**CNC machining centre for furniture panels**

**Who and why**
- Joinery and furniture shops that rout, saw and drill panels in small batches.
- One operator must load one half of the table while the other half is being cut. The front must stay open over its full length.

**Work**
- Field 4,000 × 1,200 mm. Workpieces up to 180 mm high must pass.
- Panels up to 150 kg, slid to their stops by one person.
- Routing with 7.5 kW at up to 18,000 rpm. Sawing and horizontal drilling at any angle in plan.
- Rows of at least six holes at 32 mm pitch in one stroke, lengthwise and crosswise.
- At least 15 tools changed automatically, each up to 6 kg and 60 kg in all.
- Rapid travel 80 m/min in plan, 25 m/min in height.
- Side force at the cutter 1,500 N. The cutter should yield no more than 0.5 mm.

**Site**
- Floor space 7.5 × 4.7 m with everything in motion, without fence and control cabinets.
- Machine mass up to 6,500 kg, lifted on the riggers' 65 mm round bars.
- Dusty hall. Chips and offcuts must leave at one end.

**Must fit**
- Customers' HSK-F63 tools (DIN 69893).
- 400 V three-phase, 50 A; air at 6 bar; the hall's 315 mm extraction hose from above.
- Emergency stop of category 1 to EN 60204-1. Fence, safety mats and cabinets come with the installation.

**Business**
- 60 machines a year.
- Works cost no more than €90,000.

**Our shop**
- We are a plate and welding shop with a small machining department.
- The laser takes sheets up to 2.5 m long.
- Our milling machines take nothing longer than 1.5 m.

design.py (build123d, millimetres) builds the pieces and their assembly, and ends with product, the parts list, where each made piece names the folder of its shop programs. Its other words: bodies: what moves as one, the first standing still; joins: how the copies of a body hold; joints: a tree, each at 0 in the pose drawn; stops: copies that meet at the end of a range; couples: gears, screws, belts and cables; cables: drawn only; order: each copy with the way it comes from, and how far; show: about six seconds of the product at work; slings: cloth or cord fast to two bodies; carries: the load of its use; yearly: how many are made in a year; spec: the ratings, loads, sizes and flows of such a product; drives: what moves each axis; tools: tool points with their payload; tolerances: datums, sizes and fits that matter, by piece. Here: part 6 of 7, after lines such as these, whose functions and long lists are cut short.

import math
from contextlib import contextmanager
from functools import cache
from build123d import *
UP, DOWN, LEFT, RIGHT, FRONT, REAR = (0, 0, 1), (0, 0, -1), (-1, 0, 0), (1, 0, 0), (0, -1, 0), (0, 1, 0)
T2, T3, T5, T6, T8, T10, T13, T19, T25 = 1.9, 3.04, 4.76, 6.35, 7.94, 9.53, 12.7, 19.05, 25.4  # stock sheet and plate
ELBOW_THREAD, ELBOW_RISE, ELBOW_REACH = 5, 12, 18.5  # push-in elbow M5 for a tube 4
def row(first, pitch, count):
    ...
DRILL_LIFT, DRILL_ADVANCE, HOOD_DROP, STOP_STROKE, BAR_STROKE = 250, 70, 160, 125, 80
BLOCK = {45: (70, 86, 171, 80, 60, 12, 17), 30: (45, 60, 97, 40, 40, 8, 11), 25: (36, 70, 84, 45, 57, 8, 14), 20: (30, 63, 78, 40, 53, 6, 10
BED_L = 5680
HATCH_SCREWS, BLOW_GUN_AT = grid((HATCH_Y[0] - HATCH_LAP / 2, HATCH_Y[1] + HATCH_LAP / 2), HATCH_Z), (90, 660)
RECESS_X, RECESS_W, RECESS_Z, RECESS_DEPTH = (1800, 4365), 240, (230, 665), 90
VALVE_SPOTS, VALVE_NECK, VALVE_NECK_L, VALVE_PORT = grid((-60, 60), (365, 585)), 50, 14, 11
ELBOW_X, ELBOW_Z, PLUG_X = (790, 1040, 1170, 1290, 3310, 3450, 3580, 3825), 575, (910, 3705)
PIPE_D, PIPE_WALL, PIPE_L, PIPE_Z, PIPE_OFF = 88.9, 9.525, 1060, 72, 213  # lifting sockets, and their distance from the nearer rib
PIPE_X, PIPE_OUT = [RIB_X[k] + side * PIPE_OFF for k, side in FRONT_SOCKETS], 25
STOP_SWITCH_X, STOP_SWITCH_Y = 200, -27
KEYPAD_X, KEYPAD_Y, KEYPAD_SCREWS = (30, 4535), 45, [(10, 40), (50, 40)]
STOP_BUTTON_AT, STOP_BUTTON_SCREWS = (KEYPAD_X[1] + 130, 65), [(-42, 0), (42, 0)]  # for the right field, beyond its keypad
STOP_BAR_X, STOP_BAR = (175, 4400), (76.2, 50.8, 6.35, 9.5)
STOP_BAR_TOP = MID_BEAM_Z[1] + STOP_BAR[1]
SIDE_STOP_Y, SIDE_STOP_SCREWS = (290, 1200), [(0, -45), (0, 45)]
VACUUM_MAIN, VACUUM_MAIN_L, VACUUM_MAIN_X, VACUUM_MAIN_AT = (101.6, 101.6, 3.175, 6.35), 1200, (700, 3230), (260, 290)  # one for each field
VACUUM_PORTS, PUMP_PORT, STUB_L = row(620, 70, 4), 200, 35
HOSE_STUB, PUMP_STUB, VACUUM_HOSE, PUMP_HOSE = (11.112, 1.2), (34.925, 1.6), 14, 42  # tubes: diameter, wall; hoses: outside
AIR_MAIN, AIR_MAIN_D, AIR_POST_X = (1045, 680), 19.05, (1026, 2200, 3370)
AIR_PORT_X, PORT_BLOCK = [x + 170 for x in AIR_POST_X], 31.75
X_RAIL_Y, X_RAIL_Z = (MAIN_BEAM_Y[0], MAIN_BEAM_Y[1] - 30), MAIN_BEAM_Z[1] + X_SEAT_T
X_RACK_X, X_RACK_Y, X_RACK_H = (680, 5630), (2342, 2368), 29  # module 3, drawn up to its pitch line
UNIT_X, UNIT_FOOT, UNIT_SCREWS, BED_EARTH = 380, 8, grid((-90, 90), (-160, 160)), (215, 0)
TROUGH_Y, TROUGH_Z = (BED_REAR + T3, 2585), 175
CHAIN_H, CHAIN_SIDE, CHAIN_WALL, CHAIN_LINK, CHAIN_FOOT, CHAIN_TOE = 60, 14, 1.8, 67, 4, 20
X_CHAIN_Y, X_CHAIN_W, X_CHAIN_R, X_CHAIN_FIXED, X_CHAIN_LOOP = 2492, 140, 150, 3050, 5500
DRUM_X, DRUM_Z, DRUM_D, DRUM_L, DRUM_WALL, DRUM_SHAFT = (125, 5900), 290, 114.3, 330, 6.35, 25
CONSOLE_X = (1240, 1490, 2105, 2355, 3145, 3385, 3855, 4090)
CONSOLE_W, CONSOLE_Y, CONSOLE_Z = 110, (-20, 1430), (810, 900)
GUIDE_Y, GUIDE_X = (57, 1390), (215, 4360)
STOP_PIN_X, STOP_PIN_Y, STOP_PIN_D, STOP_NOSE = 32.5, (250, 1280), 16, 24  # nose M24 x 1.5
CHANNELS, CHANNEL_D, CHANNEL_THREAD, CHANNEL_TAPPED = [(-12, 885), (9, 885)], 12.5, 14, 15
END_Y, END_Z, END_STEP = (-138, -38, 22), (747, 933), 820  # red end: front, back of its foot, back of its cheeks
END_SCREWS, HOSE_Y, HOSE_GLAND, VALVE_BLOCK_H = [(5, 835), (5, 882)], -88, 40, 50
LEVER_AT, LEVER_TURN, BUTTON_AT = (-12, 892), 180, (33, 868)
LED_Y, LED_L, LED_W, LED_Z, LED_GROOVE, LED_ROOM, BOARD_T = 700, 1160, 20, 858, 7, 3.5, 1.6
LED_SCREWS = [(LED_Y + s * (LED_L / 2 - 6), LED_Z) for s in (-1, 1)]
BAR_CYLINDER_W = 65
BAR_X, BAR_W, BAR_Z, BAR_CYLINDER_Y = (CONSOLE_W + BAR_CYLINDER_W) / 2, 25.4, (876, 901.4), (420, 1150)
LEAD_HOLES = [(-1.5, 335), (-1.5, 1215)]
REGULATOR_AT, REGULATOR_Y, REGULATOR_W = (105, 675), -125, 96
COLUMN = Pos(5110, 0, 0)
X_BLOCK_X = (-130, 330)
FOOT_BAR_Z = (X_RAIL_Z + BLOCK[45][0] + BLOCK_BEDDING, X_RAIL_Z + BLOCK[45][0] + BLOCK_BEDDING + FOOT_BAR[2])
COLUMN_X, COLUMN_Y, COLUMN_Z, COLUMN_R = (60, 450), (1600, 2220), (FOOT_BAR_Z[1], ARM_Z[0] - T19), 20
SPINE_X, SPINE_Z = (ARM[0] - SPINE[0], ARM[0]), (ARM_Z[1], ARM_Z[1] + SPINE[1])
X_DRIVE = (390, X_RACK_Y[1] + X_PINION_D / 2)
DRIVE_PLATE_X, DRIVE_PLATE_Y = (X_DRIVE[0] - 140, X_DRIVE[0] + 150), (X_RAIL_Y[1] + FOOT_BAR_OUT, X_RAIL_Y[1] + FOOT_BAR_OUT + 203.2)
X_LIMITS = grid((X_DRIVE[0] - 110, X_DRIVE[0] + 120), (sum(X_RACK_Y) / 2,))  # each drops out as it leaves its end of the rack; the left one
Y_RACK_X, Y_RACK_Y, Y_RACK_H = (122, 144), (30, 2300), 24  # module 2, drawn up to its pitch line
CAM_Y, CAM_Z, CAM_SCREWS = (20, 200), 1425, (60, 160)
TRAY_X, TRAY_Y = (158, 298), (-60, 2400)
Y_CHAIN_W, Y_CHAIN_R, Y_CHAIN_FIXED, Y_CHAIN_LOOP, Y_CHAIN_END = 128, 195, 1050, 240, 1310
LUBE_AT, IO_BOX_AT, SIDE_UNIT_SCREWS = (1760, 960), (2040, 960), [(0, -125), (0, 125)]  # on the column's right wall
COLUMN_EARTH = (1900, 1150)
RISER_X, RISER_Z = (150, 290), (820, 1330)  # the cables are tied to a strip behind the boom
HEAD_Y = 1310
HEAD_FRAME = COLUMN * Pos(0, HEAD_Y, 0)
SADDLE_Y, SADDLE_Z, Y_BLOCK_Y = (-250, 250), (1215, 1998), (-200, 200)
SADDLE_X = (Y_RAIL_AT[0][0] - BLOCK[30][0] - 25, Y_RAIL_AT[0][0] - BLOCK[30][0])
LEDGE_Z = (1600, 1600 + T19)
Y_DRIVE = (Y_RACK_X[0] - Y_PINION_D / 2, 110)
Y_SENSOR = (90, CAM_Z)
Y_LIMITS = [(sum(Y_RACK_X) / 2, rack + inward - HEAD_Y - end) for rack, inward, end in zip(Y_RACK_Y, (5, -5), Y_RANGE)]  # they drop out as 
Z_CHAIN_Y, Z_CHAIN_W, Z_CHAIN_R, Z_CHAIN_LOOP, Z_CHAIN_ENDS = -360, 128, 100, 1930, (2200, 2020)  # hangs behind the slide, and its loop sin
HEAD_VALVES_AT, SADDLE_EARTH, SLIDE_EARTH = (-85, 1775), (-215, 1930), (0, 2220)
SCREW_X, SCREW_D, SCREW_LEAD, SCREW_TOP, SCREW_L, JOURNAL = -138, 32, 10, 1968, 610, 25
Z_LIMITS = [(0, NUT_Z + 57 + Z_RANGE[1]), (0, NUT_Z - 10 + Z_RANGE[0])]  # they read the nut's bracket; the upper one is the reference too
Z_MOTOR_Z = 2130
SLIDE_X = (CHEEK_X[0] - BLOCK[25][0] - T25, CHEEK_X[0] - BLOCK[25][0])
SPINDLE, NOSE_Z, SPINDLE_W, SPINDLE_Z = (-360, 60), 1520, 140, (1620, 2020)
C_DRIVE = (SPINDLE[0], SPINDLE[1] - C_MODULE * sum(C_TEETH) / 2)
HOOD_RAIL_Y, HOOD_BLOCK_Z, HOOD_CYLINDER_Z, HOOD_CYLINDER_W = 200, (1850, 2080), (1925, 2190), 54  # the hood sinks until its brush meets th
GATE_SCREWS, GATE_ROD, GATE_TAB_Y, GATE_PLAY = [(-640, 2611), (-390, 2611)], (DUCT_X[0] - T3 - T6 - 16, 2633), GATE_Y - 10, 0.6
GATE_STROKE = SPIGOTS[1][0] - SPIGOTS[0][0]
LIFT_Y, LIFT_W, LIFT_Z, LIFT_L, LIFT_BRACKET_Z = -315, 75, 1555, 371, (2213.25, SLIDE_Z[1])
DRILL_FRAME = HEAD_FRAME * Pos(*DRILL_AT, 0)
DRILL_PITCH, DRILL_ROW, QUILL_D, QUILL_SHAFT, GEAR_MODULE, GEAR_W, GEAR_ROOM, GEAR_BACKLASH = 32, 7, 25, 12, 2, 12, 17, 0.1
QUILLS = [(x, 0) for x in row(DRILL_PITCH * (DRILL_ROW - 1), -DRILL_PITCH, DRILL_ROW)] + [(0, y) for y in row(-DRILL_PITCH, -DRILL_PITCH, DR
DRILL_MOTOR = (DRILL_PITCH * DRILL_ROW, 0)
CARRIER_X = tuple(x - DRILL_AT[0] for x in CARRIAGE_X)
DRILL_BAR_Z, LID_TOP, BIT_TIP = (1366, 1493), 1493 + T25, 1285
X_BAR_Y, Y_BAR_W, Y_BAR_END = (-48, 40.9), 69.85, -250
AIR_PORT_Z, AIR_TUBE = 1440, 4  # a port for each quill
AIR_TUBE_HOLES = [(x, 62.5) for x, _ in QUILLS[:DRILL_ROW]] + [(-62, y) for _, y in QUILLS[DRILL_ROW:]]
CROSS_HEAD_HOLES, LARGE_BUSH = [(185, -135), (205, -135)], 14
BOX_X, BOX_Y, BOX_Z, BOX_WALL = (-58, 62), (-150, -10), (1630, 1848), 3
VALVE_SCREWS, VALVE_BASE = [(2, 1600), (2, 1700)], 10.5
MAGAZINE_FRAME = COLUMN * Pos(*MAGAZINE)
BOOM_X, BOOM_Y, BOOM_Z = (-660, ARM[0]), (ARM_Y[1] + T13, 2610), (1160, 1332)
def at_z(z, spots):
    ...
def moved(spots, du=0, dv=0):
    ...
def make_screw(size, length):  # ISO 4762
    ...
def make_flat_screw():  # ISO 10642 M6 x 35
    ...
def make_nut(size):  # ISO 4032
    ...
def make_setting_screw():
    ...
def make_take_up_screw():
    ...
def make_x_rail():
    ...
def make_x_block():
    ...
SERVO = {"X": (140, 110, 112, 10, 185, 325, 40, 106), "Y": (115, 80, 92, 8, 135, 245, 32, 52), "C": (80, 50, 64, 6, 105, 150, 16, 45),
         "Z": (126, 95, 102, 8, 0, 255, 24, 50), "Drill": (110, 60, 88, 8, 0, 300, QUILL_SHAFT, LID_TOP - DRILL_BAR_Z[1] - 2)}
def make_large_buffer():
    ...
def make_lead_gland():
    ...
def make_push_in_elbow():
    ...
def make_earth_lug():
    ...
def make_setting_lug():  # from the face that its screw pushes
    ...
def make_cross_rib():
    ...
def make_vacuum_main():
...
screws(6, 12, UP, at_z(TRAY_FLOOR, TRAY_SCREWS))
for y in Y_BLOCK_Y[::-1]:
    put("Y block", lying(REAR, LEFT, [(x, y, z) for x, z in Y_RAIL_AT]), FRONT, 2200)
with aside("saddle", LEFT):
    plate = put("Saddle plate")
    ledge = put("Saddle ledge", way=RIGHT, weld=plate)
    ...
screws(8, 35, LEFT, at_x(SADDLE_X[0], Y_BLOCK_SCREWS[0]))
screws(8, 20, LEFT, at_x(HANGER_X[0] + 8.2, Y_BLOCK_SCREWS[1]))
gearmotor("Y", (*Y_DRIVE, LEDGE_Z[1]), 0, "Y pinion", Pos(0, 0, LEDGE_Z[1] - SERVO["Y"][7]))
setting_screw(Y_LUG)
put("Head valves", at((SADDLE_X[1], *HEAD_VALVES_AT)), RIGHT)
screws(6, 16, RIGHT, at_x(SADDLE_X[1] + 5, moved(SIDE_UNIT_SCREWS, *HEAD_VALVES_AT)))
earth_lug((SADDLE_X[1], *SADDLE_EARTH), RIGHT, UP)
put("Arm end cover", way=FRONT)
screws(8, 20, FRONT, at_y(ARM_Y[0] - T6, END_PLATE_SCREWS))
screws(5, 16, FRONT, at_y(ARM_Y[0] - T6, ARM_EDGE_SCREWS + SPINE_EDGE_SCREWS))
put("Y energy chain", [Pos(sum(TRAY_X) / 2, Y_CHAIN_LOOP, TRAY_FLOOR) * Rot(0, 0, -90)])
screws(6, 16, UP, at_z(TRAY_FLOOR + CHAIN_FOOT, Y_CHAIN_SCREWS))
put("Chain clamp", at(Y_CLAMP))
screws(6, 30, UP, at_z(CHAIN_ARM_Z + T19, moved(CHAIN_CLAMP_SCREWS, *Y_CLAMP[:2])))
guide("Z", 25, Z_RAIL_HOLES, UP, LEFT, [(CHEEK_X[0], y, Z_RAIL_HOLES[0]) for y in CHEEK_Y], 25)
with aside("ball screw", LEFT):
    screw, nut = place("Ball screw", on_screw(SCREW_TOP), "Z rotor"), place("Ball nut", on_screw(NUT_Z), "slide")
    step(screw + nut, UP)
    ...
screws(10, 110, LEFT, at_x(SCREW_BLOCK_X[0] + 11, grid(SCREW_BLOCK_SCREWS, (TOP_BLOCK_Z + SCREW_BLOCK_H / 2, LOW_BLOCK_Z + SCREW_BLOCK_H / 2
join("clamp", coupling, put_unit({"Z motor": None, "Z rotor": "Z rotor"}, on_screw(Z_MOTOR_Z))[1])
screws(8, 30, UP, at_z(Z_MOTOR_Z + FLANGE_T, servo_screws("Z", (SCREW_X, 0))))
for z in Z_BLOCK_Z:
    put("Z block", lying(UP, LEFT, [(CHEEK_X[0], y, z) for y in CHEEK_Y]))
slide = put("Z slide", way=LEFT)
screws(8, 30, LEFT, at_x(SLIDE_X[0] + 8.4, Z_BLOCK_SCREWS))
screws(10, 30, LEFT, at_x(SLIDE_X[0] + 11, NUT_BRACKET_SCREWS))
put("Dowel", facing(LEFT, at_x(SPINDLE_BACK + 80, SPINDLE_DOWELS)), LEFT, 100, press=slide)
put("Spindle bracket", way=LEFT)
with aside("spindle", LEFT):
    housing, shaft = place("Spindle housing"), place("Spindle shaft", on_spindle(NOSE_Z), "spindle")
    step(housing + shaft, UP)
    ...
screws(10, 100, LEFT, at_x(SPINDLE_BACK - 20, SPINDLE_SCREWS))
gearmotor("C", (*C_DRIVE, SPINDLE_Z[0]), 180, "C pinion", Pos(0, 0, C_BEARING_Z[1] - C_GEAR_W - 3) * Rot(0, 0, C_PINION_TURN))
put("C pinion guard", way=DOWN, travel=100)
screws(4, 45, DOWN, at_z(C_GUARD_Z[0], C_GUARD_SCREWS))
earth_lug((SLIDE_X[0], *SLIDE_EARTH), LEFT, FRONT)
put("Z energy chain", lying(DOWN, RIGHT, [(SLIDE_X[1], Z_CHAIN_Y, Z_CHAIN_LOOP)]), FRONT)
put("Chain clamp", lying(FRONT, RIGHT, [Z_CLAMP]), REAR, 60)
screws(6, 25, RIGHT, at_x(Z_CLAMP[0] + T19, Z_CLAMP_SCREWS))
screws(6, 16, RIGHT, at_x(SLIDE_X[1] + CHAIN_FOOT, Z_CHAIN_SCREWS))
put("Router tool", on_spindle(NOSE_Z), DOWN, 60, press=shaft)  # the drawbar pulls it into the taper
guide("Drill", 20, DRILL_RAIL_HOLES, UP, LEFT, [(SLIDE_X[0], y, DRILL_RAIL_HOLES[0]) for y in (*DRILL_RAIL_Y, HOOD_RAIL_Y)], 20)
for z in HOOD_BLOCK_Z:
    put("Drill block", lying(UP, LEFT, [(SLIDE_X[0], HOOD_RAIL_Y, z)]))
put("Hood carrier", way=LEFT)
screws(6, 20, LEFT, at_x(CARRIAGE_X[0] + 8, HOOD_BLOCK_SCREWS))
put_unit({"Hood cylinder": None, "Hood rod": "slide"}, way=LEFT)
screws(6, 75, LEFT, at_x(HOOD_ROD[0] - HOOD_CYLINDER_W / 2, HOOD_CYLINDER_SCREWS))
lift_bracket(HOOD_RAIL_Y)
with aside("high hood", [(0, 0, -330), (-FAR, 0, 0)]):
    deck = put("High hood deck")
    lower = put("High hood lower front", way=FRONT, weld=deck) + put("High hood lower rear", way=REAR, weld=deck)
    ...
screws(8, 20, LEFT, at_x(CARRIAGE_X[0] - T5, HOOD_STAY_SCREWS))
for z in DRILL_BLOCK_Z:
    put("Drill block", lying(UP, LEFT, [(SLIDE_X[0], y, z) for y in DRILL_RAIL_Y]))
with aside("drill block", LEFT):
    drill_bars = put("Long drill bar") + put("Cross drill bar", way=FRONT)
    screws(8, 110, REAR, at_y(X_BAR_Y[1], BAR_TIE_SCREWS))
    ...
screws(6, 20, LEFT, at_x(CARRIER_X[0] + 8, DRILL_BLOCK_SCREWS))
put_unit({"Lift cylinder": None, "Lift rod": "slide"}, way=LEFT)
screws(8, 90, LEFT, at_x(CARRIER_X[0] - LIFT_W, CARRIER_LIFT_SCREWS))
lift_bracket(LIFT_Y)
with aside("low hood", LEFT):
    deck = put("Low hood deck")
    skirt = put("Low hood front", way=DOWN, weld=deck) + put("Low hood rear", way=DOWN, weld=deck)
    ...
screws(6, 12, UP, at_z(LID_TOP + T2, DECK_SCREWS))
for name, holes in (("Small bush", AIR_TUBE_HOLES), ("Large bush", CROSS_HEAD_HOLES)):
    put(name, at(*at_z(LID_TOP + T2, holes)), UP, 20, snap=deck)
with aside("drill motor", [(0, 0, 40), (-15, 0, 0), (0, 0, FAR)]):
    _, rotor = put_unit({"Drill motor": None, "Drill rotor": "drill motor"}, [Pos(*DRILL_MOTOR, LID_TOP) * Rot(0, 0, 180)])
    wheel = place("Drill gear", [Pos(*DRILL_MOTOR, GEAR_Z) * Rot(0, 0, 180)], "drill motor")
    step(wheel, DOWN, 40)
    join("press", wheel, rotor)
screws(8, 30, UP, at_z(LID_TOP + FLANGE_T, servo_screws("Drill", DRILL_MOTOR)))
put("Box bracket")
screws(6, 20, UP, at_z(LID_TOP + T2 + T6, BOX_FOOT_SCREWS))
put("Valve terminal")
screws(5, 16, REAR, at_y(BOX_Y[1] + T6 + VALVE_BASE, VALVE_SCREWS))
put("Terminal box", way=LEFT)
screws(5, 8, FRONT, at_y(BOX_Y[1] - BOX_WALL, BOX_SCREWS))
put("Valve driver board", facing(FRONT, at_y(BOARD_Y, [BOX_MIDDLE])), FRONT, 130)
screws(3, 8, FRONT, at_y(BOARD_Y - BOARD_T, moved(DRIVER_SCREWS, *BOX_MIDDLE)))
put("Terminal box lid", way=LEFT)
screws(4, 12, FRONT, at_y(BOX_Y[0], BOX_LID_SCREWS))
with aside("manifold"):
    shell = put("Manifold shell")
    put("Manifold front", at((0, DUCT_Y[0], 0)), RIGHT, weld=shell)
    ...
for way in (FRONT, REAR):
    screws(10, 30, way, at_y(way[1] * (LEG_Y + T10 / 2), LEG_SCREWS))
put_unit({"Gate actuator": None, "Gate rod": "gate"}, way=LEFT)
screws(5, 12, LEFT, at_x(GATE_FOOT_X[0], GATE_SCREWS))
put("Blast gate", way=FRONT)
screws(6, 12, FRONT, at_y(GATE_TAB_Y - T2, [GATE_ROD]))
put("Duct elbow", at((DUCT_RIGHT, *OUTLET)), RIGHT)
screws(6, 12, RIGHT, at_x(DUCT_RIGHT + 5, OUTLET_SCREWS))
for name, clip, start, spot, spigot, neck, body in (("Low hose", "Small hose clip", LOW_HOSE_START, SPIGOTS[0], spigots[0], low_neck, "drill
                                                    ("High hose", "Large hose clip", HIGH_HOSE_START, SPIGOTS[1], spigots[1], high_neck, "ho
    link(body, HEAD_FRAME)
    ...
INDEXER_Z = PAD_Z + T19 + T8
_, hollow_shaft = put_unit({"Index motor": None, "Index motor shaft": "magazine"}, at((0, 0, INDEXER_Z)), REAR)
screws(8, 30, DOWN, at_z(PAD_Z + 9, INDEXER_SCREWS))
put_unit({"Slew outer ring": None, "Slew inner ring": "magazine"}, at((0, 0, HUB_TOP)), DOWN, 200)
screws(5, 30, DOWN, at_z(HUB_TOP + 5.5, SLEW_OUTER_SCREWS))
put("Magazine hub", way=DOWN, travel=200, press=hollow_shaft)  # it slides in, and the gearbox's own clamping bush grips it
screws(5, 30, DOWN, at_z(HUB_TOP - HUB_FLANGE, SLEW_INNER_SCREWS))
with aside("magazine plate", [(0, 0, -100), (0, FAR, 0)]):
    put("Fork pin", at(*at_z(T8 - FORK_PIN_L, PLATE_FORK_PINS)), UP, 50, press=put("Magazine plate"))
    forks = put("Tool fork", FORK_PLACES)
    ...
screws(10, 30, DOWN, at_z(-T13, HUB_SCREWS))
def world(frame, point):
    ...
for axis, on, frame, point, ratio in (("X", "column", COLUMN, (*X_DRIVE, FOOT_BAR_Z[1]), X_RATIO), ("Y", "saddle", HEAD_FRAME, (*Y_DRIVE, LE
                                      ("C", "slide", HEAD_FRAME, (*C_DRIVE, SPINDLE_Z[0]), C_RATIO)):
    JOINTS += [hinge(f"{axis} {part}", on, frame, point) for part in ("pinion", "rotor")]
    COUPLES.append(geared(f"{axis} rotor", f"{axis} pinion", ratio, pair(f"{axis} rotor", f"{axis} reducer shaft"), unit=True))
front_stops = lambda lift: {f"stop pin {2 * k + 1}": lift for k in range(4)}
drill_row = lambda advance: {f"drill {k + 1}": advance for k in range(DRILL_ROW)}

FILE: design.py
SHOW = [
    {"move": {"X": -2400, "Y": -500, "head drum": 240, **front_stops(STOP_STROKE)}, "seconds": 1.9},
    {"move": {"Z": -200, "drill motor": 720, **drill_row(-DRILL_ADVANCE), **front_stops(0)}, "seconds": 0.7},
    {"move": {"Z": -260, "drill motor": 1440, **drill_row(0), "drill lift": DRILL_LIFT, "gate": -GATE_STROKE}, "seconds": 0.9},
    {"move": {"Z": -365, "hood": -HOOD_DROP, "spindle": 720, "C": 90}, "seconds": 0.5},
    {"move": {"X": -3400, "spindle": 2160, "magazine": 60}, "seconds": 1.5, "steady": True},
    {"move": {"Y": -1100, "spindle": 3240, "C": -90, "magazine": 120}, "seconds": 1, "steady": True},
    {"move": {"Z": -260, "hood": 0, "drill lift": 0, "gate": 0, "C": 0, "spindle": 3600}, "seconds": 0.9},
    {"move": {"X": -1200, "Y": 0, "Z": 0, "head drum": 720}, "seconds": 1.7},
]


# ======================================================================================== cables and hoses
def on(body, frame, *points):
    return [(body, Vector(world(frame, p))) for p in points]


def bed(*points):
    return on("bed", Pos(), *points)


def saddle(*points):
    return on("saddle", HEAD_FRAME, *points)


def drill_unit(*points):
    return on("drill unit", DRILL_FRAME, *points)

def cable(d, finish, *runs):
    """A cable through the points of its runs; a leg that is three times as long as its neighbours stays straight."""
    spots = [spot for run in runs for spot in run]
    legs = [q - p for (_, p), (_, q) in zip(spots, spots[1:])]
    ways = [(a if a.length > 3 * b.length else b if b.length > 3 * a.length else a + b).normalized() for a, b in zip(legs[:1] + legs, legs + legs[-1:])]
    return {"d": d, "finish": finish, "through": [[body, [round(v, 1) for v in p], [round(v, 3) for v in way]] for (body, p), way in zip(spots, ways)]}


RISER_LANE = BOOM_Y[1] + T6 + 19  # the middle of the lines on the cable riser


def lane(k):
    """Where the k-th line lies in a chain: across, and toward the outside of the loop. Power lies outside, feedback, air and water inside, thin lines between."""
    return 13.5 * (k % 7 - 3), (12, -12, 0)[k // 7]


def half_turn(radius):
    """Points round a chain's loop from its lower run to its upper one: outward, and up from its centre."""
    return [(radius * math.sin(a), -radius * math.cos(a)) for a in row(0, math.pi / 6, 7)]


def up_the_column(k, across=None):
    """From the connector box through the X chain to the back of the column."""
    u, v = lane(k)
    u, (x, y), middle = u if across is None else across, SHELVES[0], TROUGH_Z + CHAIN_H / 2 + X_CHAIN_R
    lower, upper, end, loop = middle - X_CHAIN_R - v, middle + X_CHAIN_R + v, DRIVE_PLATE_X[0], X_CHAIN_LOOP - COLUMN.position.X
    return (on("bed", Pos(), (x + UNIT_X + u, y - 140, 380 - 2 * v), (x + UNIT_X + u, y - 200, 380 - 2 * v), (x + UNIT_X + 300, X_CHAIN_Y + u, 290 - v),
               (X_CHAIN_FIXED - 200, X_CHAIN_Y + u, lower + 5), (X_CHAIN_FIXED + 100, X_CHAIN_Y + u, lower))
            + on("column", COLUMN, *[(loop + out, X_CHAIN_Y + u, middle + up) for out, up in half_turn(X_CHAIN_R + v)], (end + 40, X_CHAIN_Y + u, upper),
                 (end - 20, X_CHAIN_Y + u, upper + 22), (110 - v, X_CHAIN_Y + 40 + u, 610), (sum(RISER_X) / 2 + u, RISER_LANE + v, RISER_Z[0])))


def over_the_boom(k):
    """From the back of the column over the boom, and through the Y chain to the saddle."""
    u, v = lane(k)
    x, middle, loop = sum(TRAY_X) / 2 + u, TRAY_FLOOR + CHAIN_H / 2 + Y_CHAIN_R, Y_CHAIN_LOOP - HEAD_Y
    lower, upper = middle - Y_CHAIN_R - v, middle + Y_CHAIN_R + v
    return (on("column", COLUMN, (x, RISER_LANE + v, RISER_Z[1] + 70), (x, 2570 + v, lower - 25), (x, TRAY_Y[1] - 20, lower), (x, Y_CHAIN_FIXED, lower))
            + saddle(*[(x, loop - out, middle + up) for out, up in half_turn(Y_CHAIN_R + v)], (x, 10, upper), (x - 25, 110 + v, upper + 75)))


def along_the_arm(k):
    return up_the_column(k) + over_the_boom(k)


def over_the_slide(u=0, v=0):
    """The arch from the Z chain's moving end to the slide's front."""
    x = SLIDE_X[1] + CHAIN_H / 2
    return on("slide", HEAD_FRAME, (x + v, Z_CHAIN_Y + u, Z_CHAIN_ENDS[0] + 60), (x - 35 + v, Z_CHAIN_Y + 60 + u, 2335 + v), (-290 + u, -205 + u, 2345 + v), (-335 + u, -150, 2290 + v))


def through_the_z_chain(k):
    """Down the Z chain's fixed run, up its moving one, and on in the conduit."""
    u, v = lane(k)
    middle, y, r = SLIDE_X[1] + CHAIN_H / 2 + Z_CHAIN_R, Z_CHAIN_Y + u, Z_CHAIN_R + v
    return (saddle((middle + r + 10, y + 45, Z_CHAIN_ENDS[1] + 110), (middle + r, y, Z_CHAIN_ENDS[1] + 30))
            + on("slide", HEAD_FRAME, *[(middle - up, y, Z_CHAIN_LOOP - out) for out, up in half_turn(r)], (middle - r, y, Z_CHAIN_ENDS[0] - 20)) + over_the_slide(0.35 * u, -0.8 * v))


def to_the_slide(k):
    u, v = (0.55 * w for w in lane(k))
    return along_the_arm(k) + saddle((130 + u, 0, 2165 + v), (60 + u, -190, 2170 + v)) + through_the_z_chain(k)


def head_valve_port(k):
    """Out of the face of the valve terminal on the saddle."""
    y, z = HEAD_VALVES_AT[0] + 20 * (k % 4 - 1.5), HEAD_VALVES_AT[1] + 30 * (k // 4)
    return saddle((SADDLE_X[1] + 50, y, z), (SADDLE_X[1] + 85, y, z + 6))


def head_valves_to_slide(k):
    return head_valve_port(k) + saddle((50, -170, 1880 + 6 * k), (45 + 6 * k, -215, 2070)) + through_the_z_chain((0, 1, 6, 7, 8, 16)[k])


def socket(axis, body, frame, spot, side, turn=1):
    """The last points before a servo motor's power (side -1) or feedback (side 1) socket."""
    size, *_, reducer, length, _, _ = SERVO[axis]
    x, z = spot[0] + 0.16 * size * side, spot[2] + reducer + length - 58
    return on(body, frame, (x, spot[1] + turn * (size / 2 + 60), z + 8), (x, spot[1] + turn * (size / 2 + 16), z))


POWER, SIGNAL, AIR, HOSE, EARTH, GREASE = "#1b1b1e plastic", "#5a5d63 plastic", "#2a55b0 plastic", "black rubber", "#8aa52a plastic", "#d8d2b8 plastic"
X_MOTOR, Y_MOTOR, Z_MOTOR, C_MOTOR = (*X_DRIVE, FOOT_BAR_Z[1]), (*Y_DRIVE, LEDGE_Z[1]), (SCREW_X, 0, Z_MOTOR_Z), (*C_DRIVE, SPINDLE_Z[0])
SPINDLE_TOP = SPINDLE_Z[1] + 90
BOX_AT, BAY_Y = (SHELVES[0][0] + UNIT_X, SHELVES[0][1]), 116  # the connector box; the lines' way behind the front wall
CONSOLE_HOSES = [  # x and z of each loop, from the console down and up to its elbow; a third number leads it out round a foot
    [(1224, 632), (1125, 559), (871, 513), (655, 451), (552, 306), (575, 166), (697, 124), (795, 214)],
    [(1453, 586), (1290, 468), (1114, 361), (1041, 208), (1090, 60), (1245, 36), (1290, 160), (1090, 370)],
    [(2095, 479), (2010, 260), (1850, 130), (1580, 85), (1376, 160), (1200, 360)],
    [(2309, 465), (2128, 254), (1913, 153), (1676, 166), (1400, 310)],
    [(3079, 542), (2918, 325), (2895, 155), (3008, 36), (3189, 57), (3305, 200)],
    [(3336, 508), (3189, 333), (3156, 133), (3273, 25), (3440, 40), (3490, 200)],
    [(3950, 509), (4132, 296), (4164, 98), (4033, 25, 90), (3786, 25, 110), (3610, 130, 30)],
    [(4190, 536), (4317, 303), (4328, 84), (4159, 25), (3950, 35), (3830, 180)],
]


def to_the_box(k, x):
    """From x behind the front wall along the bed, and under it to the connector box."""
    trunk, z, y = BOX_AT[0] - 115 + 7 * k, 208 + 7 * k, BOX_AT[1] - 140
    way = math.copysign(1, trunk - x)
    return bed((x, BAY_Y, z + 40), (x + 40 * way, BAY_Y, z), (trunk - 40 * way, BAY_Y, z), (trunk, BAY_Y + 40, z - 40), (trunk, 230, 50), (trunk, 330, 4),
               (trunk, y - 230, 4), (trunk, y - 140, 60), (trunk, y - 60, 145), (trunk, y, 150))


def io_box_top(y):
    return on("column", COLUMN, *[(COLUMN_X[1] + 45, IO_BOX_AT[0] + y, IO_BOX_AT[1] + z) for z in (105, 170)])


def from_vacuum_valve(k, side):
    """From the inlet (side -1) or outlet (1) of a console's valve, behind the recess and out to its left."""
    field, n = divmod(k, len(VALVE_SPOTS))
    (u, z), y, r, lane_y = moved(VALVE_SPOTS, RECESS_X[field], VALVE_PORT * side)[n], T6 + RECESS_DEPTH + VALVE_NECK_L, 3 * VACUUM_HOSE, BAY_Y + 1
    if u < RECESS_X[field]:
        return bed((u, y, z), (u, y + 6, z), (u - 0.3 * r, y + 6 + 0.7 * r, z), (u - r, y + 6 + r, z))
    turn = [(u + r - r * math.cos(a), lane_y + r + r * math.sin(a), z + 6 * a * side) for a in row(0, math.pi / 4, 7)]
    return bed((u, y, z), *turn, (RECESS_X[field] - RECESS_W / 2, *turn[-1][1:]))


def console_supply(k):
    """A console's conduit, and the vacuum hose, air tube and cable inside it; only the conduit shows."""
    x, elbow, (field, n), (y, z) = CONSOLE_X[k], ELBOW_X[k], divmod(k, len(VACUUM_PORTS)), VACUUM_MAIN_AT
    port, tip = VACUUM_MAIN_X[field] + VACUUM_PORTS[n], y - VACUUM_MAIN[0] / 2 - STUB_L
    here = lambda *heights: on(CONSOLES[k], Pos(x, 0, END_Z[0]), *[(0, HOSE_Y, h) for h in heights])
    loop = [(u, HOSE_Y - sum(out) - 42 * (k % 2) * (0 < i < len(CONSOLE_HOSES[k]) - 1), h) for i, (u, h, *out) in enumerate(CONSOLE_HOSES[k])]
    conduit = here(-15, -42) + bed(*loop, (elbow, -42, ELBOW_Z - 130), (elbow, -42, ELBOW_Z - 50))
    inside = here(16) + conduit + bed((elbow, -36, ELBOW_Z - 12), (elbow, -15, ELBOW_Z), (elbow, 25, ELBOW_Z))
    outlet = from_vacuum_valve(k, 1)
    return [
        cable(38, HOSE, conduit),
        cable(VACUUM_HOSE, HOSE, inside, bed((elbow + 20, 62, ELBOW_Z), (elbow + 80, 78, ELBOW_Z + 22 * n - 30), (RECESS_X[field] - 330, 78, ELBOW_Z + 22 * n - 30)), outlet[::-1]),
        cable(VACUUM_HOSE, HOSE, from_vacuum_valve(k, -1), bed((port + 70, 85, z + 70), (port + 10, 90, z + 25), (port, tip - 35, z), (port, tip, z))),
        *[cable(6, finish, inside, bed((elbow, 95, ELBOW_Z - 50)), to_the_box(way, elbow)) for finish, way in ((SIGNAL, k), (AIR, 16 + k))],
    ]


def console_lines(k):
    """From a console's valve block to its channels, button, display, brakes and cylinders."""
    here = lambda *points: on(CONSOLES[k], Pos(CONSOLE_X[k], 0, 0), *points)
    top, led, (u, z), (r, h) = END_Z[0] + VALVE_BLOCK_H, 3.7 - CONSOLE_W / 2, LEVER_AT, REGULATOR_AT
    lever, regulator = here((u, END_Y[0] + 43, z), (u - 6, -82, z - 4), (-26, -62, 860)), here((r, REGULATOR_Y + 13, h), (r, -85, h + 4), (r - 30, -40, 730), (30, -30, 775))

    def through_the_room(n, hole):
        (x, y), level = LEAD_HOLES[hole], CONSOLE_ROOM_Z[0] + 12 + 5 * n
        return here((x, -45, level - 4), (x, -22, level), (x, y - 35, level), (x, y, CONSOLE_ROOM_Z[0]), (x, y, CONSOLE_Z[0] - 34))

    lines = [
        *[cable(VACUUM_HOSE, HOSE, here((x, -84, top), (x, -84, level - 40), (x, -72, level - 11), (x, CONSOLE_Y[0] - BARB_L, level))) for x, level in CHANNELS],
        cable(4, SIGNAL, here((BUTTON_AT[0], -100, top), (BUTTON_AT[0], -96, BUTTON_AT[1] - 25), (BUTTON_AT[0], -106, BUTTON_AT[1]), (BUTTON_AT[0], END_Y[0] + 16, BUTTON_AT[1]))),
        cable(2.5, SIGNAL, here((-38, -70, top), (-45, -62, LED_Z - 15), (led, -35, LED_Z + 5), (led, LED_SCREWS[0][0] + 6, LED_Z + 5), (led, LED_SCREWS[0][0] + 16, LED_Z))),
        cable(AIR_TUBE, AIR, here((-36, -105, top), (-38, -105, z - 20), (-30, -105, z), (u - 9, -105, z))),
        cable(AIR_TUBE, AIR, lever, here((-28, -40, 810), (-28, -15, 792), (-28, GUIDE_Y[0] - 35, 790))),
        cable(AIR_TUBE, AIR, lever, through_the_room(0, 1), here((-10, GUIDE_Y[1] - 120, 725), (-10, GUIDE_Y[1] - 35, 715))),
    ]
    for hole, (stop, bar) in enumerate(zip(STOP_PIN_Y, BAR_CYLINDER_Y)):
        y = LEAD_HOLES[hole][1]
        way = math.copysign(1, stop - y)
        for n, (finish, level) in enumerate(((AIR, 672), (SIGNAL, 740)), 1 + 3 * hole):
            lines.append(cable(4, finish, here((22 + 4 * n, -64, top), (20, -60, top + 25)), through_the_room(n, hole), here((STOP_PIN_X - 8, stop - 40 * way, level + 6), (STOP_PIN_X, stop - 17 * way, level))))
        if k % 2 == 0:
            lines.append(cable(AIR_TUBE, AIR, regulator, here((14, -42, 805)), through_the_room(3 + 3 * hole, hole), here((25, y, 735), (BAR_X, bar + (BAR_CYLINDER_W / 2 + 25) * way, 718), (BAR_X, bar + BAR_CYLINDER_W / 2 * way, 718))))
    return lines + [cable(AIR_TUBE, AIR, here((30, HOSE_Y + 30, top - 10), (30, -42, top - 12)), regulator[::-1])] * (k % 2 == 0)


def stop_lines():
    """The bus runs from side stop to side stop by way of the stop valves."""
    (y, z), (front, rear), tubes = AIR_MAIN, SIDE_STOP_Y, []
    level, pipe = lambda n: STOP_BAR_TOP + 50 - 25 * n, lambda n: (y + 5 * n, z + PORT_BLOCK / 2 + 3)
    valve = lambda x, way, n=0: bed((x + 108 - 60 * n, y + 20 + 5 * n, AIR_VALVE_Z), (x + 108 - 60 * n, y + 48, AIR_VALVE_Z + 12), (x + 108 - 60 * n + 20 * way, y + 30, pipe(n)[1]),
                                    (x + 108 - 60 * n + 60 * way, *pipe(n)))
    stop = lambda x, way, n=0: bed((x + 27 * way, rear, level(n)), (x + 75 * way, rear - 30, level(n) - 15), (x + 95 * way, y + 30, pipe(n)[1] + 5), (x + 135 * way, *pipe(n)))
    between = lambda x, n: bed(*[(x + 6 * n, v, h) for v, h in ((front + 27, level(n)), (front + 70, level(n) - 5), (front + 120, STOP_BAR_TOP + 3),
                                                                (rear - 120, STOP_BAR_TOP + 3), (rear - 70, level(n) - 5), (rear - 27, level(n)))])
    starts, ends = [stop(STOP_BAR_X[0], 1), *[valve(x, 1) for x in AIR_POST_X]], [*[valve(x, -1) for x in AIR_POST_X], stop(STOP_BAR_X[1], -1)]
    for x, port in zip(AIR_POST_X, AIR_PORT_X):
        v = y - PORT_BLOCK / 2 - ELBOW_RISE
        tubes.append(cable(AIR_TUBE, AIR, bed((port, v, z - ELBOW_REACH), (port - 4, v - 6, z - 36), (port - 45, y - 50, AIR_VALVE_Z), (x + 70, y - 42, AIR_VALVE_Z), (x + 60, y - 25, AIR_VALVE_Z))))
    for x, bar, way in zip(AIR_POST_X[::2], STOP_BAR_X, (-1, 1)):
        tubes += [cable(AIR_TUBE, AIR, valve(x, way, 1), stop(bar, -way, 1)[::-1]), cable(AIR_TUBE, AIR, between(bar, 1))]
    down_to_the_box = lambda k, n: bed((STOP_BAR_X[0] + 6 * n, 180, level(0) + 10), (STOP_BAR_X[0] + 6 * n, 130, level(0) - 15), (STOP_BAR_X[0] + 6 * n, 126, 620)) + to_the_box(k, STOP_BAR_X[0] + 6 * n)
    supply = bed((STOP_BAR_X[0] + 150, *pipe(-1)), (STOP_BAR_X[0] + 75, y - 50, z + 20), (STOP_BAR_X[0] + 44, y - 150, z + 10), (STOP_BAR_X[0] + 44, front + 20, z + 10))
    return [cable(5, SIGNAL, bed((STOP_BAR_X[0], front - 27, level(0))), down_to_the_box(8, 0)), *[cable(5, SIGNAL, between(x, 0)) for x in STOP_BAR_X],
            *[cable(5, SIGNAL, start, end[::-1]) for start, end in zip(starts, ends)], cable(6, AIR, valve(AIR_POST_X[1], -1, 1), supply, down_to_the_box(24, 7)), *tubes]


def field_lines(k):
    """The pump's hose, the vacuum valves' leads and the keypad's lead of one field."""
    port, (x, y), stud, (low, high) = VACUUM_MAIN_X[k] + PUMP_PORT, SHELVES[k], T6 + RECESS_DEPTH + VALVE_NECK_L, (z for _, z in VALVE_SPOTS[:2])
    lines = [cable(PUMP_HOSE, HOSE, bed((port, VACUUM_MAIN_AT[0], VACUUM_MAIN_AT[1] - VACUUM_MAIN[1] / 2 - STUB_L), (port, VACUUM_MAIN_AT[0] + 10, 150), (port, 440, 22), (port, y + 150, 22), (port, y + 280, 160),
                                        ((port + x) / 2, y + 250, 520), (x + 60, y + 110, SHELF_Z + 510), (x + 60, y + 10, SHELF_Z + 460), (x + 60, y, SHELF_Z + 400))),
             cable(6, SIGNAL, bed((KEYPAD_X[k], KEYPAD_Y + 25, 800), (KEYPAD_X[k], 112, 790), (KEYPAD_X[k], 128, 740), (KEYPAD_X[k], 126, 620)), to_the_box(9 + k, KEYPAD_X[k]))]
    for n, (u, _) in enumerate(moved(VALVE_SPOTS[::2], RECESS_X[k])):
        lines += [cable(5, SIGNAL, bed((u, stud, high), (u, stud + 18, high - 15), (u, stud + 18, low + 15), (u, stud, low))),
                  cable(5, SIGNAL, bed((u, stud, low), (u, stud + 14, low - 8)), to_the_box(11 + 2 * k + n, u))]
    return lines


def board_lead(gland, terminal):
    """Through one of the terminal box's glands to a terminal of the valve driver board."""
    z, (u, v) = BOX_Z[0] + 40 + 46 * gland, moved([terminal], *BOX_MIDDLE)[0]
    return drill_unit((BOX_X[0] - 50, -70, z), (BOX_X[0] - 22, -70, z), (BOX_X[0] + 8, -70, z), (u, -60, (z + v) / 2), (u, BOARD_Y - 8, v))


def valve_port(k, way):
    """From the k-th valve of the terminal to the left, to the right or to the rear."""
    x, z = VALVE_SCREWS[0][0], 1616 + 10 * k + 20 * (k // 8)
    return drill_unit(*[(x + out * way[0], 27 + out * way[1], z) for out in (28, 44)])


def quill_tube(k):
    (x, y), (u, v), way = QUILLS[k], AIR_TUBE_HOLES[k], REAR if k < DRILL_ROW else LEFT
    elbow = (x, X_BAR_Y[1] + ELBOW_RISE) if way == REAR else (-Y_BAR_W / 2 - ELBOW_RISE, y)
    over = [(u / 2 + 10, 76, 1590)] if way == REAR else [(u - 4, 10, 1610)]
    return cable(AIR_TUBE, AIR, valve_port(k, way), drill_unit(*over, (u, v, LID_TOP + 35), (u, v, LID_TOP + 12), (u, v, DRILL_BAR_Z[1]), *[(*elbow, AIR_PORT_Z + ELBOW_REACH + up) for up in (4, 0)]))


def coiled_hose(wall, way, turns, k):
    """A blow gun's hose, hanging from an end wall; the gun is left off."""
    y, z = BLOW_GUN_AT
    coil = [(wall + way * (45 + 35 * math.cos(a)), 60 + 35 * math.sin(a), 620 - 34 * a / math.tau) for a in row(0, math.pi / 2, 4 * turns)]
    return cable(10, "#2f9a5a plastic", to_the_box(k, wall - way * 70)[::-1], bed((wall - way * 60, y + 10, z - 50), *[(wall + way * out, y, z) for out in (-35, -15, 15, 35)], (wall + way * 75, 40, z - 15), *coil))


def spindle_top(u, v):
    return on("slide", HEAD_FRAME, (SPINDLE[0] + u, SPINDLE[1] + v - 50, SPINDLE_TOP + 110), *[(SPINDLE[0] + u, SPINDLE[1] + v, SPINDLE_TOP + up) for up in (40, 0)])


def to_the_hood(n, z):
    face = HOOD_ROD[0] - HOOD_CYLINDER_W / 2
    return on("slide", HEAD_FRAME, (-440 - 8 * n, 40, 2300)) + on("hood", HEAD_FRAME, (-440 - 8 * n, HOOD_RAIL_Y - 20, 2220), (face - 45, HOOD_RAIL_Y, z + 12), (face, HOOD_RAIL_Y, z))


def lug_end(body, frame, point, way, barrel):
    return on(body, frame, *[tuple(Vector(point) + Vector(way) * up + Vector(barrel) * out) for up, out in ((10, 65), (3.5, 24))])


def grease_port(k):
    return on("column", COLUMN, *[(COLUMN_X[1] + 30, LUBE_AT[0] + 20 * (k - 1), LUBE_AT[1] - down) for down in (105, 140)])


# The cabinet stands apart and is left out: every line starts at the connector box behind the bed.
# Supply: 3 x 400 V 50 Hz, 24 kVA, fused 50 A; 24 V DC 20 A from the cabinet; 5 V 0.5 A from each console's bus node for its display; air at 6 bar.
# X motor: servo drive 12 A, 32 A peak, 4 x 4 mm2.  Y and Z motors: 6 A, 16 A peak, 4 x 1.5 mm2.  C motor: 1.5 A, 4.5 A peak, 4 x 1 mm2.  Index motor: 2.5 A, one hybrid cable.
# Each of these five has a spring-applied brake (24 V, 0.5 to 1.1 A) on a pair in its power cable, and a screened encoder line to its drive.
# The encoders of C and the magazine are multi-turn absolute, and are set once; X, Y and Z run to their reference switches.
# Spindle: inverter 0 to 600 Hz, 18 A, 4 x 4 mm2, with flow and return from the cooler.  The servo drives and both inverters have braking resistors.
# Drill motor (5 A) and cross head (3.5 A): a second inverter, and behind it a contactor and an overload relay for each; 4 x 1.5 mm2 with a pair for its thermal protector.
# Vacuum pumps (4.5 A each), cooler and belt motor (1.2 A): contactors with motor protection, 4 x 1.5 mm2.
# Every 400 V cable has an earth core; bed, column, saddle and slide each have an earth wire of 10 mm2 on a screw of its own.
# 24 V and field bus (RS-485): the remote IO box (two X limit switches, lubrication pump); the head valves (tool release, hood and blast gate; Y reference switch, two Y and
# two Z limit switches, the spindle's sensors, the end switches of both lifts); the valve driver board (a bus node with a watchdog; 16 valves, 42 mA each); the keypads;
# the vacuum valves (0.33 A each); the stop valves with the side stops' switches. Each console's conduit carries vacuum, air and the cable of its valve block.
# Emergency stop, category 1 of EN 60204-1. The safety relay has two NC channels from the stop switch, from the stop button, and from the installation's fence door and safety mats.
# When one opens, or a limit switch trips, the drives brake at their peak force: X stands in 0.2 s and 135 mm, Y in 0.12 s and 82 mm, the spindle and the drills in 4 s.
# After 0.3 s (5 s for the inverters) the relay's delayed contacts take the torque off and drop all five brakes, cut the belt motor and the valve driver board's 24 V,
# and open the dump valve. The lift's check valve holds the drill unit, and the vacuum stays on. If the mains fail, the brakes alone stop X in 225 mm and Y in 140 mm.
# The grease lines end at the first block of each guide; the short lines on to the other blocks, the pinions and the ball nut are left off
CABLES = [
    *[cable(d, finish, up_the_column(k), on("column", COLUMN, (340, RISER_LANE + 5, 1010)), socket("X", "column", COLUMN, X_MOTOR, side)) for k, d, finish, side in ((6, 12, POWER, -1), (13, 8, SIGNAL, 1))],
    *[cable(d, finish, along_the_arm(k), saddle((120, 260, 2010)), socket("Y", "saddle", HEAD_FRAME, Y_MOTOR, side)) for k, d, finish, side in ((0, 11, POWER, -1), (7, 8, SIGNAL, 1))],
    *[cable(d, finish, along_the_arm(k), saddle((60, 110, 2200), (-40, 120, 2335)), socket("Z", "saddle", HEAD_FRAME, Z_MOTOR, side))
      for k, d, finish, side in ((1, 11, POWER, -1), (8, 8, SIGNAL, 1))],
    *[cable(d, finish, to_the_slide(k), on("slide", HEAD_FRAME, (SPINDLE[0] + 13 * side, -170, 2000)), socket("C", "slide", HEAD_FRAME, C_MOTOR, side, -1)) for k, d, finish, side in ((2, 9, POWER, -1), (9, 8, SIGNAL, 1))],
    *[cable(d, finish, to_the_slide(k), spindle_top(u, 0)) for k, d, finish, u in ((3, 13, POWER, 0), (10, 10, AIR, -30), (11, 10, AIR, 30))],
    *[cable(6, finish, head_valves_to_slide(k), spindle_top(0, v)) for k, finish, v in ((0, AIR, 30), (1, SIGNAL, -30))],
    *[cable(5, finish, head_valves_to_slide(2 + n), to_the_hood(n, z)) for n, (finish, z) in enumerate(((AIR, 2175), (SIGNAL, 2165), (AIR, 1942)))],
    cable(11, POWER, to_the_slide(4), drill_unit((200, -60, 2000), (206, -112, 1840)), socket("Drill", "drill unit", DRILL_FRAME, (*DRILL_MOTOR, LID_TOP), -1, -1)[1:]),
    cable(11, POWER, to_the_slide(5), drill_unit((150, -70, 2000), (160, -125, 1750), *at_z(LID_TOP + 50, CROSS_HEAD_HOLES[:1]), *at_z(1512, CROSS_HEAD_HOLES[:1]))),
    *[cable(d, SIGNAL, to_the_slide(k), drill_unit((140, -10, 2020), (-20, -60, BOX_Z[1] + 120), (BOX_X[0] - 85, -70, BOX_Z[0] + 110 + 46 * gland)), board_lead(gland, terminal))
      for k, d, gland, terminal in ((12, 7, 0, (-20, -53)), (14, 6, 1, (16, -55)))],
    *[cable(8, SIGNAL, drill_unit((VALVE_SCREWS[0][0] - 28, 10, z), (-70, 10, z), (BOX_X[0] - 70, -30, z)), board_lead(gland, terminal)) for z, gland, terminal in ((1766, 2, (-17, 55)), (1786, 3, (17, 55)))],
    cable(54, "#77797d plastic", over_the_slide()),  # a corrugated conduit round the lines of the arch
    cable(10, AIR, to_the_slide(13), drill_unit((60, 30, 2000), (2, 30, 1860), (2, 30, 1790))),
    cable(5, SIGNAL, head_valves_to_slide(5), drill_unit((225, -60, 2020), (225, -105, 1930), (CARRIER_X[0] - LIFT_W, LIFT_AT[1], 1915))),
    cable(11, "#b9babd plastic", up_the_column(6, -55), on("column", COLUMN, (165, RISER_LANE + 12, 1380), (70, 2620, 1480), (-90, 2605, 1460), (-220, 2605, 1350)),
          on("column", MAGAZINE_FRAME, (135, 82, INDEXER_Z + 85), (135, 45, INDEXER_Z + 57))),
    cable(9, SIGNAL, up_the_column(13, 49), on("column", COLUMN, (480, 2560, 1080), (520, 2280, 1170)), io_box_top(80)[::-1]),
    cable(6, SIGNAL, io_box_top(-80), on("column", COLUMN, (COLUMN_X[1] + 40, 1850, 1160), (COLUMN_X[1] + 25, LUBE_AT[0], 1120), (COLUMN_X[1] + 25, LUBE_AT[0], LUBE_AT[1] + 105))),
    *[cable(5, SIGNAL, io_box_top(40 + 20 * n), on("column", COLUMN, (500, 2260, 1120), (x, 2280, 900), (x, y, 760), (x, y, X_RAIL_Z + X_RACK_H + 70))) for n, (x, y) in enumerate(X_LIMITS)],
    *[cable(d, finish, along_the_arm(k), saddle((110, 40, 2060), (85, 25, 1900)), head_valve_port(port)[::-1]) for k, d, finish, port in ((18, 8, AIR, 7), (19, 7, SIGNAL, 11))],
    cable(5, SIGNAL, head_valve_port(10), saddle((30, 30, 1930), (-25, 90, 2010), (-70, 100, 2040), (-98, 100, 1980), (-100, 100, 1500), (-106, Y_SENSOR[0], CAM_Z + 10), (-T13 - 70, *Y_SENSOR))),
    cable(5, SIGNAL, head_valve_port(6), saddle((45, -30, 1870), (15, *Z_LIMITS[0]), (SCREW_X + 112, *Z_LIMITS[0]))),
    cable(5, SIGNAL, head_valve_port(-4), saddle((20, -200, 1690), (-35, -275, 1630), (-35, -275, 1440), (-30, -200, Z_LIMITS[1][1]), (-12, -25, Z_LIMITS[1][1]), (-14, -3, Z_LIMITS[1][1]), (SCREW_X + 112, *Z_LIMITS[1]))),
    *[cable(5, SIGNAL, head_valve_port(-1 - n), saddle(*way, (x, y, 1720), (x, y, SPINE_Z[1] + Y_RACK_H + 70)))
      for n, ((x, y), way) in enumerate(zip(Y_LIMITS, ([(100, -10, 1770)], [(22, 20, 1790), (15, 130, 1800), (60, 200, 1780)])))],
    *[cable(6, AIR, head_valve_port(8 + n), saddle((50, -140, 1930), (60, -210, 2230), (-90, -380 - 8 * n, 2350), (-200, -380 - 8 * n, 2430), (-215, y, 2590), (GATE_ROD[0] - 11, y, GATE_ROD[1])))
      for n, y in enumerate((-355, -665))],
    cable(7, EARTH, bed((BOX_AT[0] - 100, BOX_AT[1] - 140, 200), (BOX_AT[0] - 125, BOX_AT[1] - 175, 180), (BED_LUG[0], BOX_AT[1] - 130, 150)), lug_end("bed", Pos(), BED_LUG, UP, FRONT)),
    cable(7, EARTH, up_the_column(20, 49), on("column", COLUMN, (480, 2560, 1100), (490, 2250, 1160)), lug_end("column", COLUMN, (COLUMN_X[1], *COLUMN_EARTH), RIGHT, REAR)),
    cable(7, EARTH, along_the_arm(16), saddle((110, 20, 2120), (10, -170, 2070)), lug_end("saddle", HEAD_FRAME, (SADDLE_X[1], *SADDLE_EARTH), RIGHT, UP)),
    cable(7, EARTH, to_the_slide(15), lug_end("slide", HEAD_FRAME, (SLIDE_X[0], *SLIDE_EARTH), LEFT, FRONT)),
    *[cable(4, GREASE, grease_port(2 * k), on("column", COLUMN, (540, (LUBE_AT[0] + y) / 2, 740), (560, y, 660), (X_BLOCK_X[1] + BLOCK[45][2] / 2, y, 640))) for k, y in enumerate(X_RAIL_Y)],
    cable(4, GREASE, grease_port(1), on("column", COLUMN, (490, 2150, 800), (480, 2600, 950), (330, 2650, 1200)), over_the_boom(17),
          saddle((150, 240, 1950), (110, 300, 1650), (62, 290, 1545), (62, Y_BLOCK_Y[1] + BLOCK[30][2] / 2, 1530))),
    *[cable(10, AIR, bed((BOX_AT[0] + 130, BOX_AT[1] + v, 400), (BOX_AT[0] + 220, BOX_AT[1] + v, 390), (3000, 3020, 230 + v / 2), (4000, 3020, 230 + v / 2),
                         (SHELVES[1][0] + UNIT_X + 2 * v, BOX_AT[1] + 200, 190), (SHELVES[1][0] + UNIT_X + 2 * v, BOX_AT[1] + 140, 190))) for v in (-30, 30)],
    *[cable(11, POWER, bed((BOX_AT[0] + 130 * way, BOX_AT[1], 440), (BOX_AT[0] + 200 * way, BOX_AT[1], 460), *path)) for way, path in (
        (-1, [(SHELVES[0][0] - 100, BOX_AT[1] - 130, 540), (SHELVES[0][0] - 340, BOX_AT[1], 510), (SHELVES[0][0] - 340, BOX_AT[1], SHELF_Z + 330)]),
        (1, [(SHELVES[1][0] - 500, BOX_AT[1], 540), (SHELVES[1][0] - 350, BOX_AT[1], 510), (SHELVES[1][0] - 340, BOX_AT[1], SHELF_Z + 330)]),
        (1, [(3000, 3020, 200), (4100, 3020, 200), (SHELVES[1][0] + UNIT_X, BOX_AT[1] + 200, 240), (SHELVES[1][0] + UNIT_X, BOX_AT[1] + 140, 240)]),
        (1, [(3000, 3040, 60), (4500, 3060, 60), (5700, 2750, 40), (DRUM_X[1], 1400, 80), (DRUM_X[1], 1020, 480), (DRUM_X[1], PLATE_Y[1] + 130, 500)]))],
    cable(7, SIGNAL, bed((STOP_SWITCH_X, -5, 755), (STOP_SWITCH_X - 40, 10, 790), (110, 125, 775), (100, 126, 620)), to_the_box(15, 100)),
    cable(7, SIGNAL, bed(*[(STOP_BUTTON_AT[0], y, z) for y, z in ((STOP_BUTTON_AT[1] + 33, 765), (118, 762), (130, 735), (126, 620))]), to_the_box(27, STOP_BUTTON_AT[0])),
    *[line for k in range(len(CONSOLE_X)) for line in console_supply(k) + console_lines(k)],
    *stop_lines(),
    *field_lines(0),
    *field_lines(1),
    *[quill_tube(k) for k in range(len(QUILLS))],
    cable(6, AIR, valve_port(14, RIGHT), drill_unit((110, 0, 1750), (150, -110, 1680), *at_z(LID_TOP + 50, CROSS_HEAD_HOLES[1:]), *at_z(1512, CROSS_HEAD_HOLES[1:]))),
    *[cable(6, AIR, valve_port(15, RIGHT), drill_unit((120, 0, 1770), (150, -100, turn), (CARRIER_X[0] - LIFT_W - 35, LIFT_AT[1], z + 5), (CARRIER_X[0] - LIFT_W, LIFT_AT[1], z))) for turn, z in ((1690, 1585), (1840, 1885))],
    cable(42, "#cfcdd6 plastic", bed((KEYPAD_X[1], KEYPAD_Y - 38, 790), (KEYPAD_X[1] + 10, -70, 785), (4640, -100, 720), (4716, -100, 508), (4667, -100, 269), (4468, -100, 133), (4234, -130, 82),
                                     (PIPE_X[1] + 15, -90, PIPE_Z), (PIPE_X[1], 40, PIPE_Z))),
    coiled_hose(0, -1, 15, 25),
    coiled_hose(BED_L, 1, 6, 26),
]

def copies(name, piece):
    return [spot * piece for spot in PLACED[name]]


if __name__ == "__main__":
    assembly = Compound(children=[
        *copies("Cross rib", make_cross_rib()),  # Cross rib
        *copies("Vacuum main", make_vacuum_main()),  # Vacuum main
        *copies("Vacuum main cap", make_vacuum_main_cap()),  # Vacuum main cap
        *copies("Hose stub", make_hose_stub()),  # Hose stub
        *copies("Pump stub", make_pump_stub()),  # Pump stub
        *copies("Main beam", make_main_beam()),  # Main beam
        *copies("Front beam", make_front_beam()),  # Front beam
        *copies("Middle beam", make_middle_beam()),  # Middle beam
        *copies("Rail seat", make_rail_seat()),  # Rail seat
        *copies("Rail and rack seat", make_rail_and_rack_seat()),  # Rail and rack seat
        *copies("Deck plate", make_deck_plate()),  # Deck plate
        *copies("Buffer post", make_buffer_post()),  # Buffer post
        *copies("Socket web", make_socket_web()),  # Socket web
        *copies("Conveyor side", make_conveyor_side()),  # Conveyor side
        *copies("Roller lug", make_roller_lug()),  # Roller lug
        *copies("Slider bed", make_slider_bed()),  # Slider bed
        *copies("Tail plate", make_tail_plate()),  # Tail plate
        *copies("Setting lug", make_setting_lug()),  # Setting lug
        *copies("Head plate", make_head_plate()),  # Head plate
        *copies("Front slope", make_front_slope()),  # Front slope
        *copies("Rear slope", make_rear_slope()),  # Rear slope
        *copies("Chip wall", make_chip_wall()),  # Chip wall
        *copies("Foot", make_foot()),  # Foot
        *copies("Outrigger", make_outrigger()),  # Outrigger
        *copies("Pump shelf", make_pump_shelf()),  # Pump shelf
        *copies("Chain trough", make_chain_trough()),  # Chain trough
        *copies("Stop bar", make_stop_bar()),  # Stop bar
        *copies("Pipe post", make_pipe_post()),  # Pipe post
        *copies("Air main", make_air_main()),  # Air main
        *copies("Port block", make_port_block()),  # Port block
        *copies("Left front plate", make_left_front_plate()),  # Left front plate
        *copies("Valve recess", make_valve_recess()),  # Valve recess
        *copies("Middle front plate", make_middle_front_plate()),  # Middle front plate
        *copies("Right front plate", make_right_front_plate()),  # Right front plate
        *copies("Left end wall", make_left_end_wall()),  # Left end wall
        *copies("Right end wall", make_right_end_wall()),  # Right end wall
        *copies("Lifting socket", make_lifting_socket()),  # Lifting socket
        *copies("Foot pad", make_foot_pad()),  # Foot pad
        *copies("Nut M20", make_nut(20)),  # Nut M20
        *copies("Levelling foot", make_levelling_foot()),  # Levelling foot
        *copies("Rail bedding", make_rail_bedding()),  # Rail bedding
        *copies("Rail and rack bedding", make_rail_and_rack_bedding()),  # Rail and rack bedding
        *copies("Guide bedding", make_guide_bedding()),  # Guide bedding
        *copies("Drum shaft", make_drum_shaft()),  # Drum shaft
        *copies("Drum disc", make_drum_disc()),  # Drum disc
        *copies("Drum tube", make_drum_tube()),  # Drum tube
        *copies("Bearing flange", make_bearing_flange()),  # Bearing flange
        *copies("Bearing insert", make_bearing_insert()),  # Bearing insert
        *copies("Nut M12", make_nut(12)),  # Nut M12
        *copies("Screw M12x35", make_screw(12, 35)),  # Screw M12x35
        *copies("Belt motor", make_belt_motor()),  # Belt motor
        *copies("Belt motor shaft", make_belt_motor_shaft()),  # Belt motor shaft
        *copies("Chip belt", make_chip_belt()),  # Chip belt
        *copies("Roller axle", make_roller_axle()),  # Roller axle
        *copies("Return roller", make_return_roller()),  # Return roller
        *copies("Screw M8x20", make_screw(8, 20)),  # Screw M8x20
        *copies("Nut M8", make_nut(8)),  # Nut M8
        *copies("Setting screw", make_setting_screw()),  # Setting screw
        *copies("Take-up screw", make_take_up_screw()),  # Take-up screw
        *copies("Hatch cover", make_hatch_cover()),  # Hatch cover
        *copies("Screw M6x8", make_screw(6, 8)),  # Screw M6x8
        *copies("Lead gland", make_lead_gland()),  # Lead gland
        *copies("X rail", make_x_rail()),  # X rail
        *copies("Screw M12x40", make_screw(12, 40)),  # Screw M12x40
        *copies("X rack", make_x_rack()),  # X rack
        *copies("Screw M8x35", make_screw(8, 35)),  # Screw M8x35
        *copies("Large buffer", make_large_buffer()),  # Large buffer
        *copies("Scale strip", make_scale_strip()),  # Scale strip
        *copies("Flat screw", make_flat_screw()),  # Flat screw
        *copies("Rule", make_rule()),  # Rule
        *copies("Stop switch", make_stop_switch()),  # Stop switch
        *copies("Screw M6x40", make_screw(6, 40)),  # Screw M6x40
        *copies("Keypad case", make_keypad_case()),  # Keypad case
        *copies("Keypad panel", make_keypad_panel()),  # Keypad panel
        *copies("Screw M6x12", make_screw(6, 12)),  # Screw M6x12
        *copies("Stop button", make_stop_button()),  # Stop button
        *copies("Hose hook", make_hose_hook()),  # Hose hook
        *copies("Screw M6x10", make_screw(6, 10)),  # Screw M6x10
        *copies("Vacuum valve", make_vacuum_valve()),  # Vacuum valve
        *copies("Valve nut", make_valve_nut()),  # Valve nut
        *copies("Slope cover", make_slope_cover()),  # Slope cover
        *copies("Screw M5x8", make_screw(5, 8)),  # Screw M5x8
        *copies("Hose elbow", make_hose_elbow()),  # Hose elbow
        *copies("Blanking plug", make_blanking_plug()),  # Blanking plug
        *copies("Stop valve", make_stop_valve()),  # Stop valve
        *copies("Push-in elbow", make_push_in_elbow()),  # Push-in elbow
        *copies("Side stop", make_side_stop()),  # Side stop
        *copies("Side stop pin", make_side_stop_pin()),  # Side stop pin
        *copies("Screw M6x16", make_screw(6, 16)),  # Screw M6x16
        *copies("Vacuum pump", make_vacuum_pump()),  # Vacuum pump
        *copies("Connector box", make_connector_box()),  # Connector box
        *copies("Screw M8x16", make_screw(8, 16)),  # Screw M8x16
        *copies("Spindle cooler", make_spindle_cooler()),  # Spindle cooler
        *copies("Earth lug", make_earth_lug()),  # Earth lug
        *copies("Field stop", make_field_stop()),  # Field stop
        *copies("Console guide", make_console_guide()),  # Console guide
        *copies("Console block", make_console_block()),  # Console block
        *copies("Console riser", make_console_riser()),  # Console riser
        *copies("Console", make_console()),  # Console
        *copies("Console cap", make_console_cap()),  # Console cap
        *copies("Channel plug", make_channel_plug()),  # Channel plug
        *copies("Hose barb", make_hose_barb()),  # Hose barb
        *copies("Port valve", make_port_valve()),  # Port valve
        *copies("Stop cylinder", make_stop_cylinder()),  # Stop cylinder
        *copies("Stop pin", make_stop_pin()),  # Stop pin
        *copies("LED board", make_led_board()),  # LED board
        *copies("LED spacer", make_led_spacer()),  # LED spacer
        *copies("LED cover", make_led_cover()),  # LED cover
        *copies("Screw M3x12", make_screw(3, 12)),  # Screw M3x12
        *copies("Console end", make_console_end()),  # Console end
        *copies("Console cheek", make_console_cheek()),  # Console cheek
        *copies("Console valves", make_console_valves()),  # Console valves
        *copies("Hose gland", make_hose_gland()),  # Hose gland
        *copies("Lever valve", make_lever_valve()),  # Lever valve
        *copies("Panel nut", make_panel_nut()),  # Panel nut
        *copies("Vacuum button", make_vacuum_button()),  # Vacuum button
        *copies("Screw M5x12", make_screw(5, 12)),  # Screw M5x12
        *copies("Regulator bracket", make_regulator_bracket()),  # Regulator bracket
        *copies("Regulator case", make_regulator_case()),  # Regulator case
        *copies("Regulator knob", make_regulator_knob()),  # Regulator knob
        *copies("Bar cylinder", make_bar_cylinder()),  # Bar cylinder
        *copies("Bar rod", make_bar_rod()),  # Bar rod
        *copies("Screw M5x16", make_screw(5, 16)),  # Screw M5x16
        *copies("Screw M8x100", make_screw(8, 100)),  # Screw M8x100
        *copies("Large cup", make_large_cup()),  # Large cup
        *copies("Loading bar", make_loading_bar()),  # Loading bar
        *copies("Ball roller", make_ball_roller()),  # Ball roller
        *copies("Small cup", make_small_cup()),  # Small cup
        *copies("X block", make_x_block()),  # X block
        *copies("Foot bar", make_foot_bar()),  # Foot bar
        *copies("Tie bar", make_tie_bar()),  # Tie bar
        *copies("Left column shell", make_left_column_shell()),  # Left column shell
        *copies("Column rib", make_column_rib()),  # Column rib
        *copies("Right column shell", make_right_column_shell()),  # Right column shell
        *copies("Column cap", make_column_cap()),  # Column cap
        *copies("Drive plate", make_drive_plate()),  # Drive plate
        *copies("Chain driver", make_chain_driver()),  # Chain driver
        *copies("Arm", make_arm()),  # Arm
        *copies("Spine", make_spine()),  # Spine
        *copies("Arm rail seat", make_arm_rail_seat()),  # Arm rail seat
        *copies("Arm bulkhead", make_arm_bulkhead()),  # Arm bulkhead
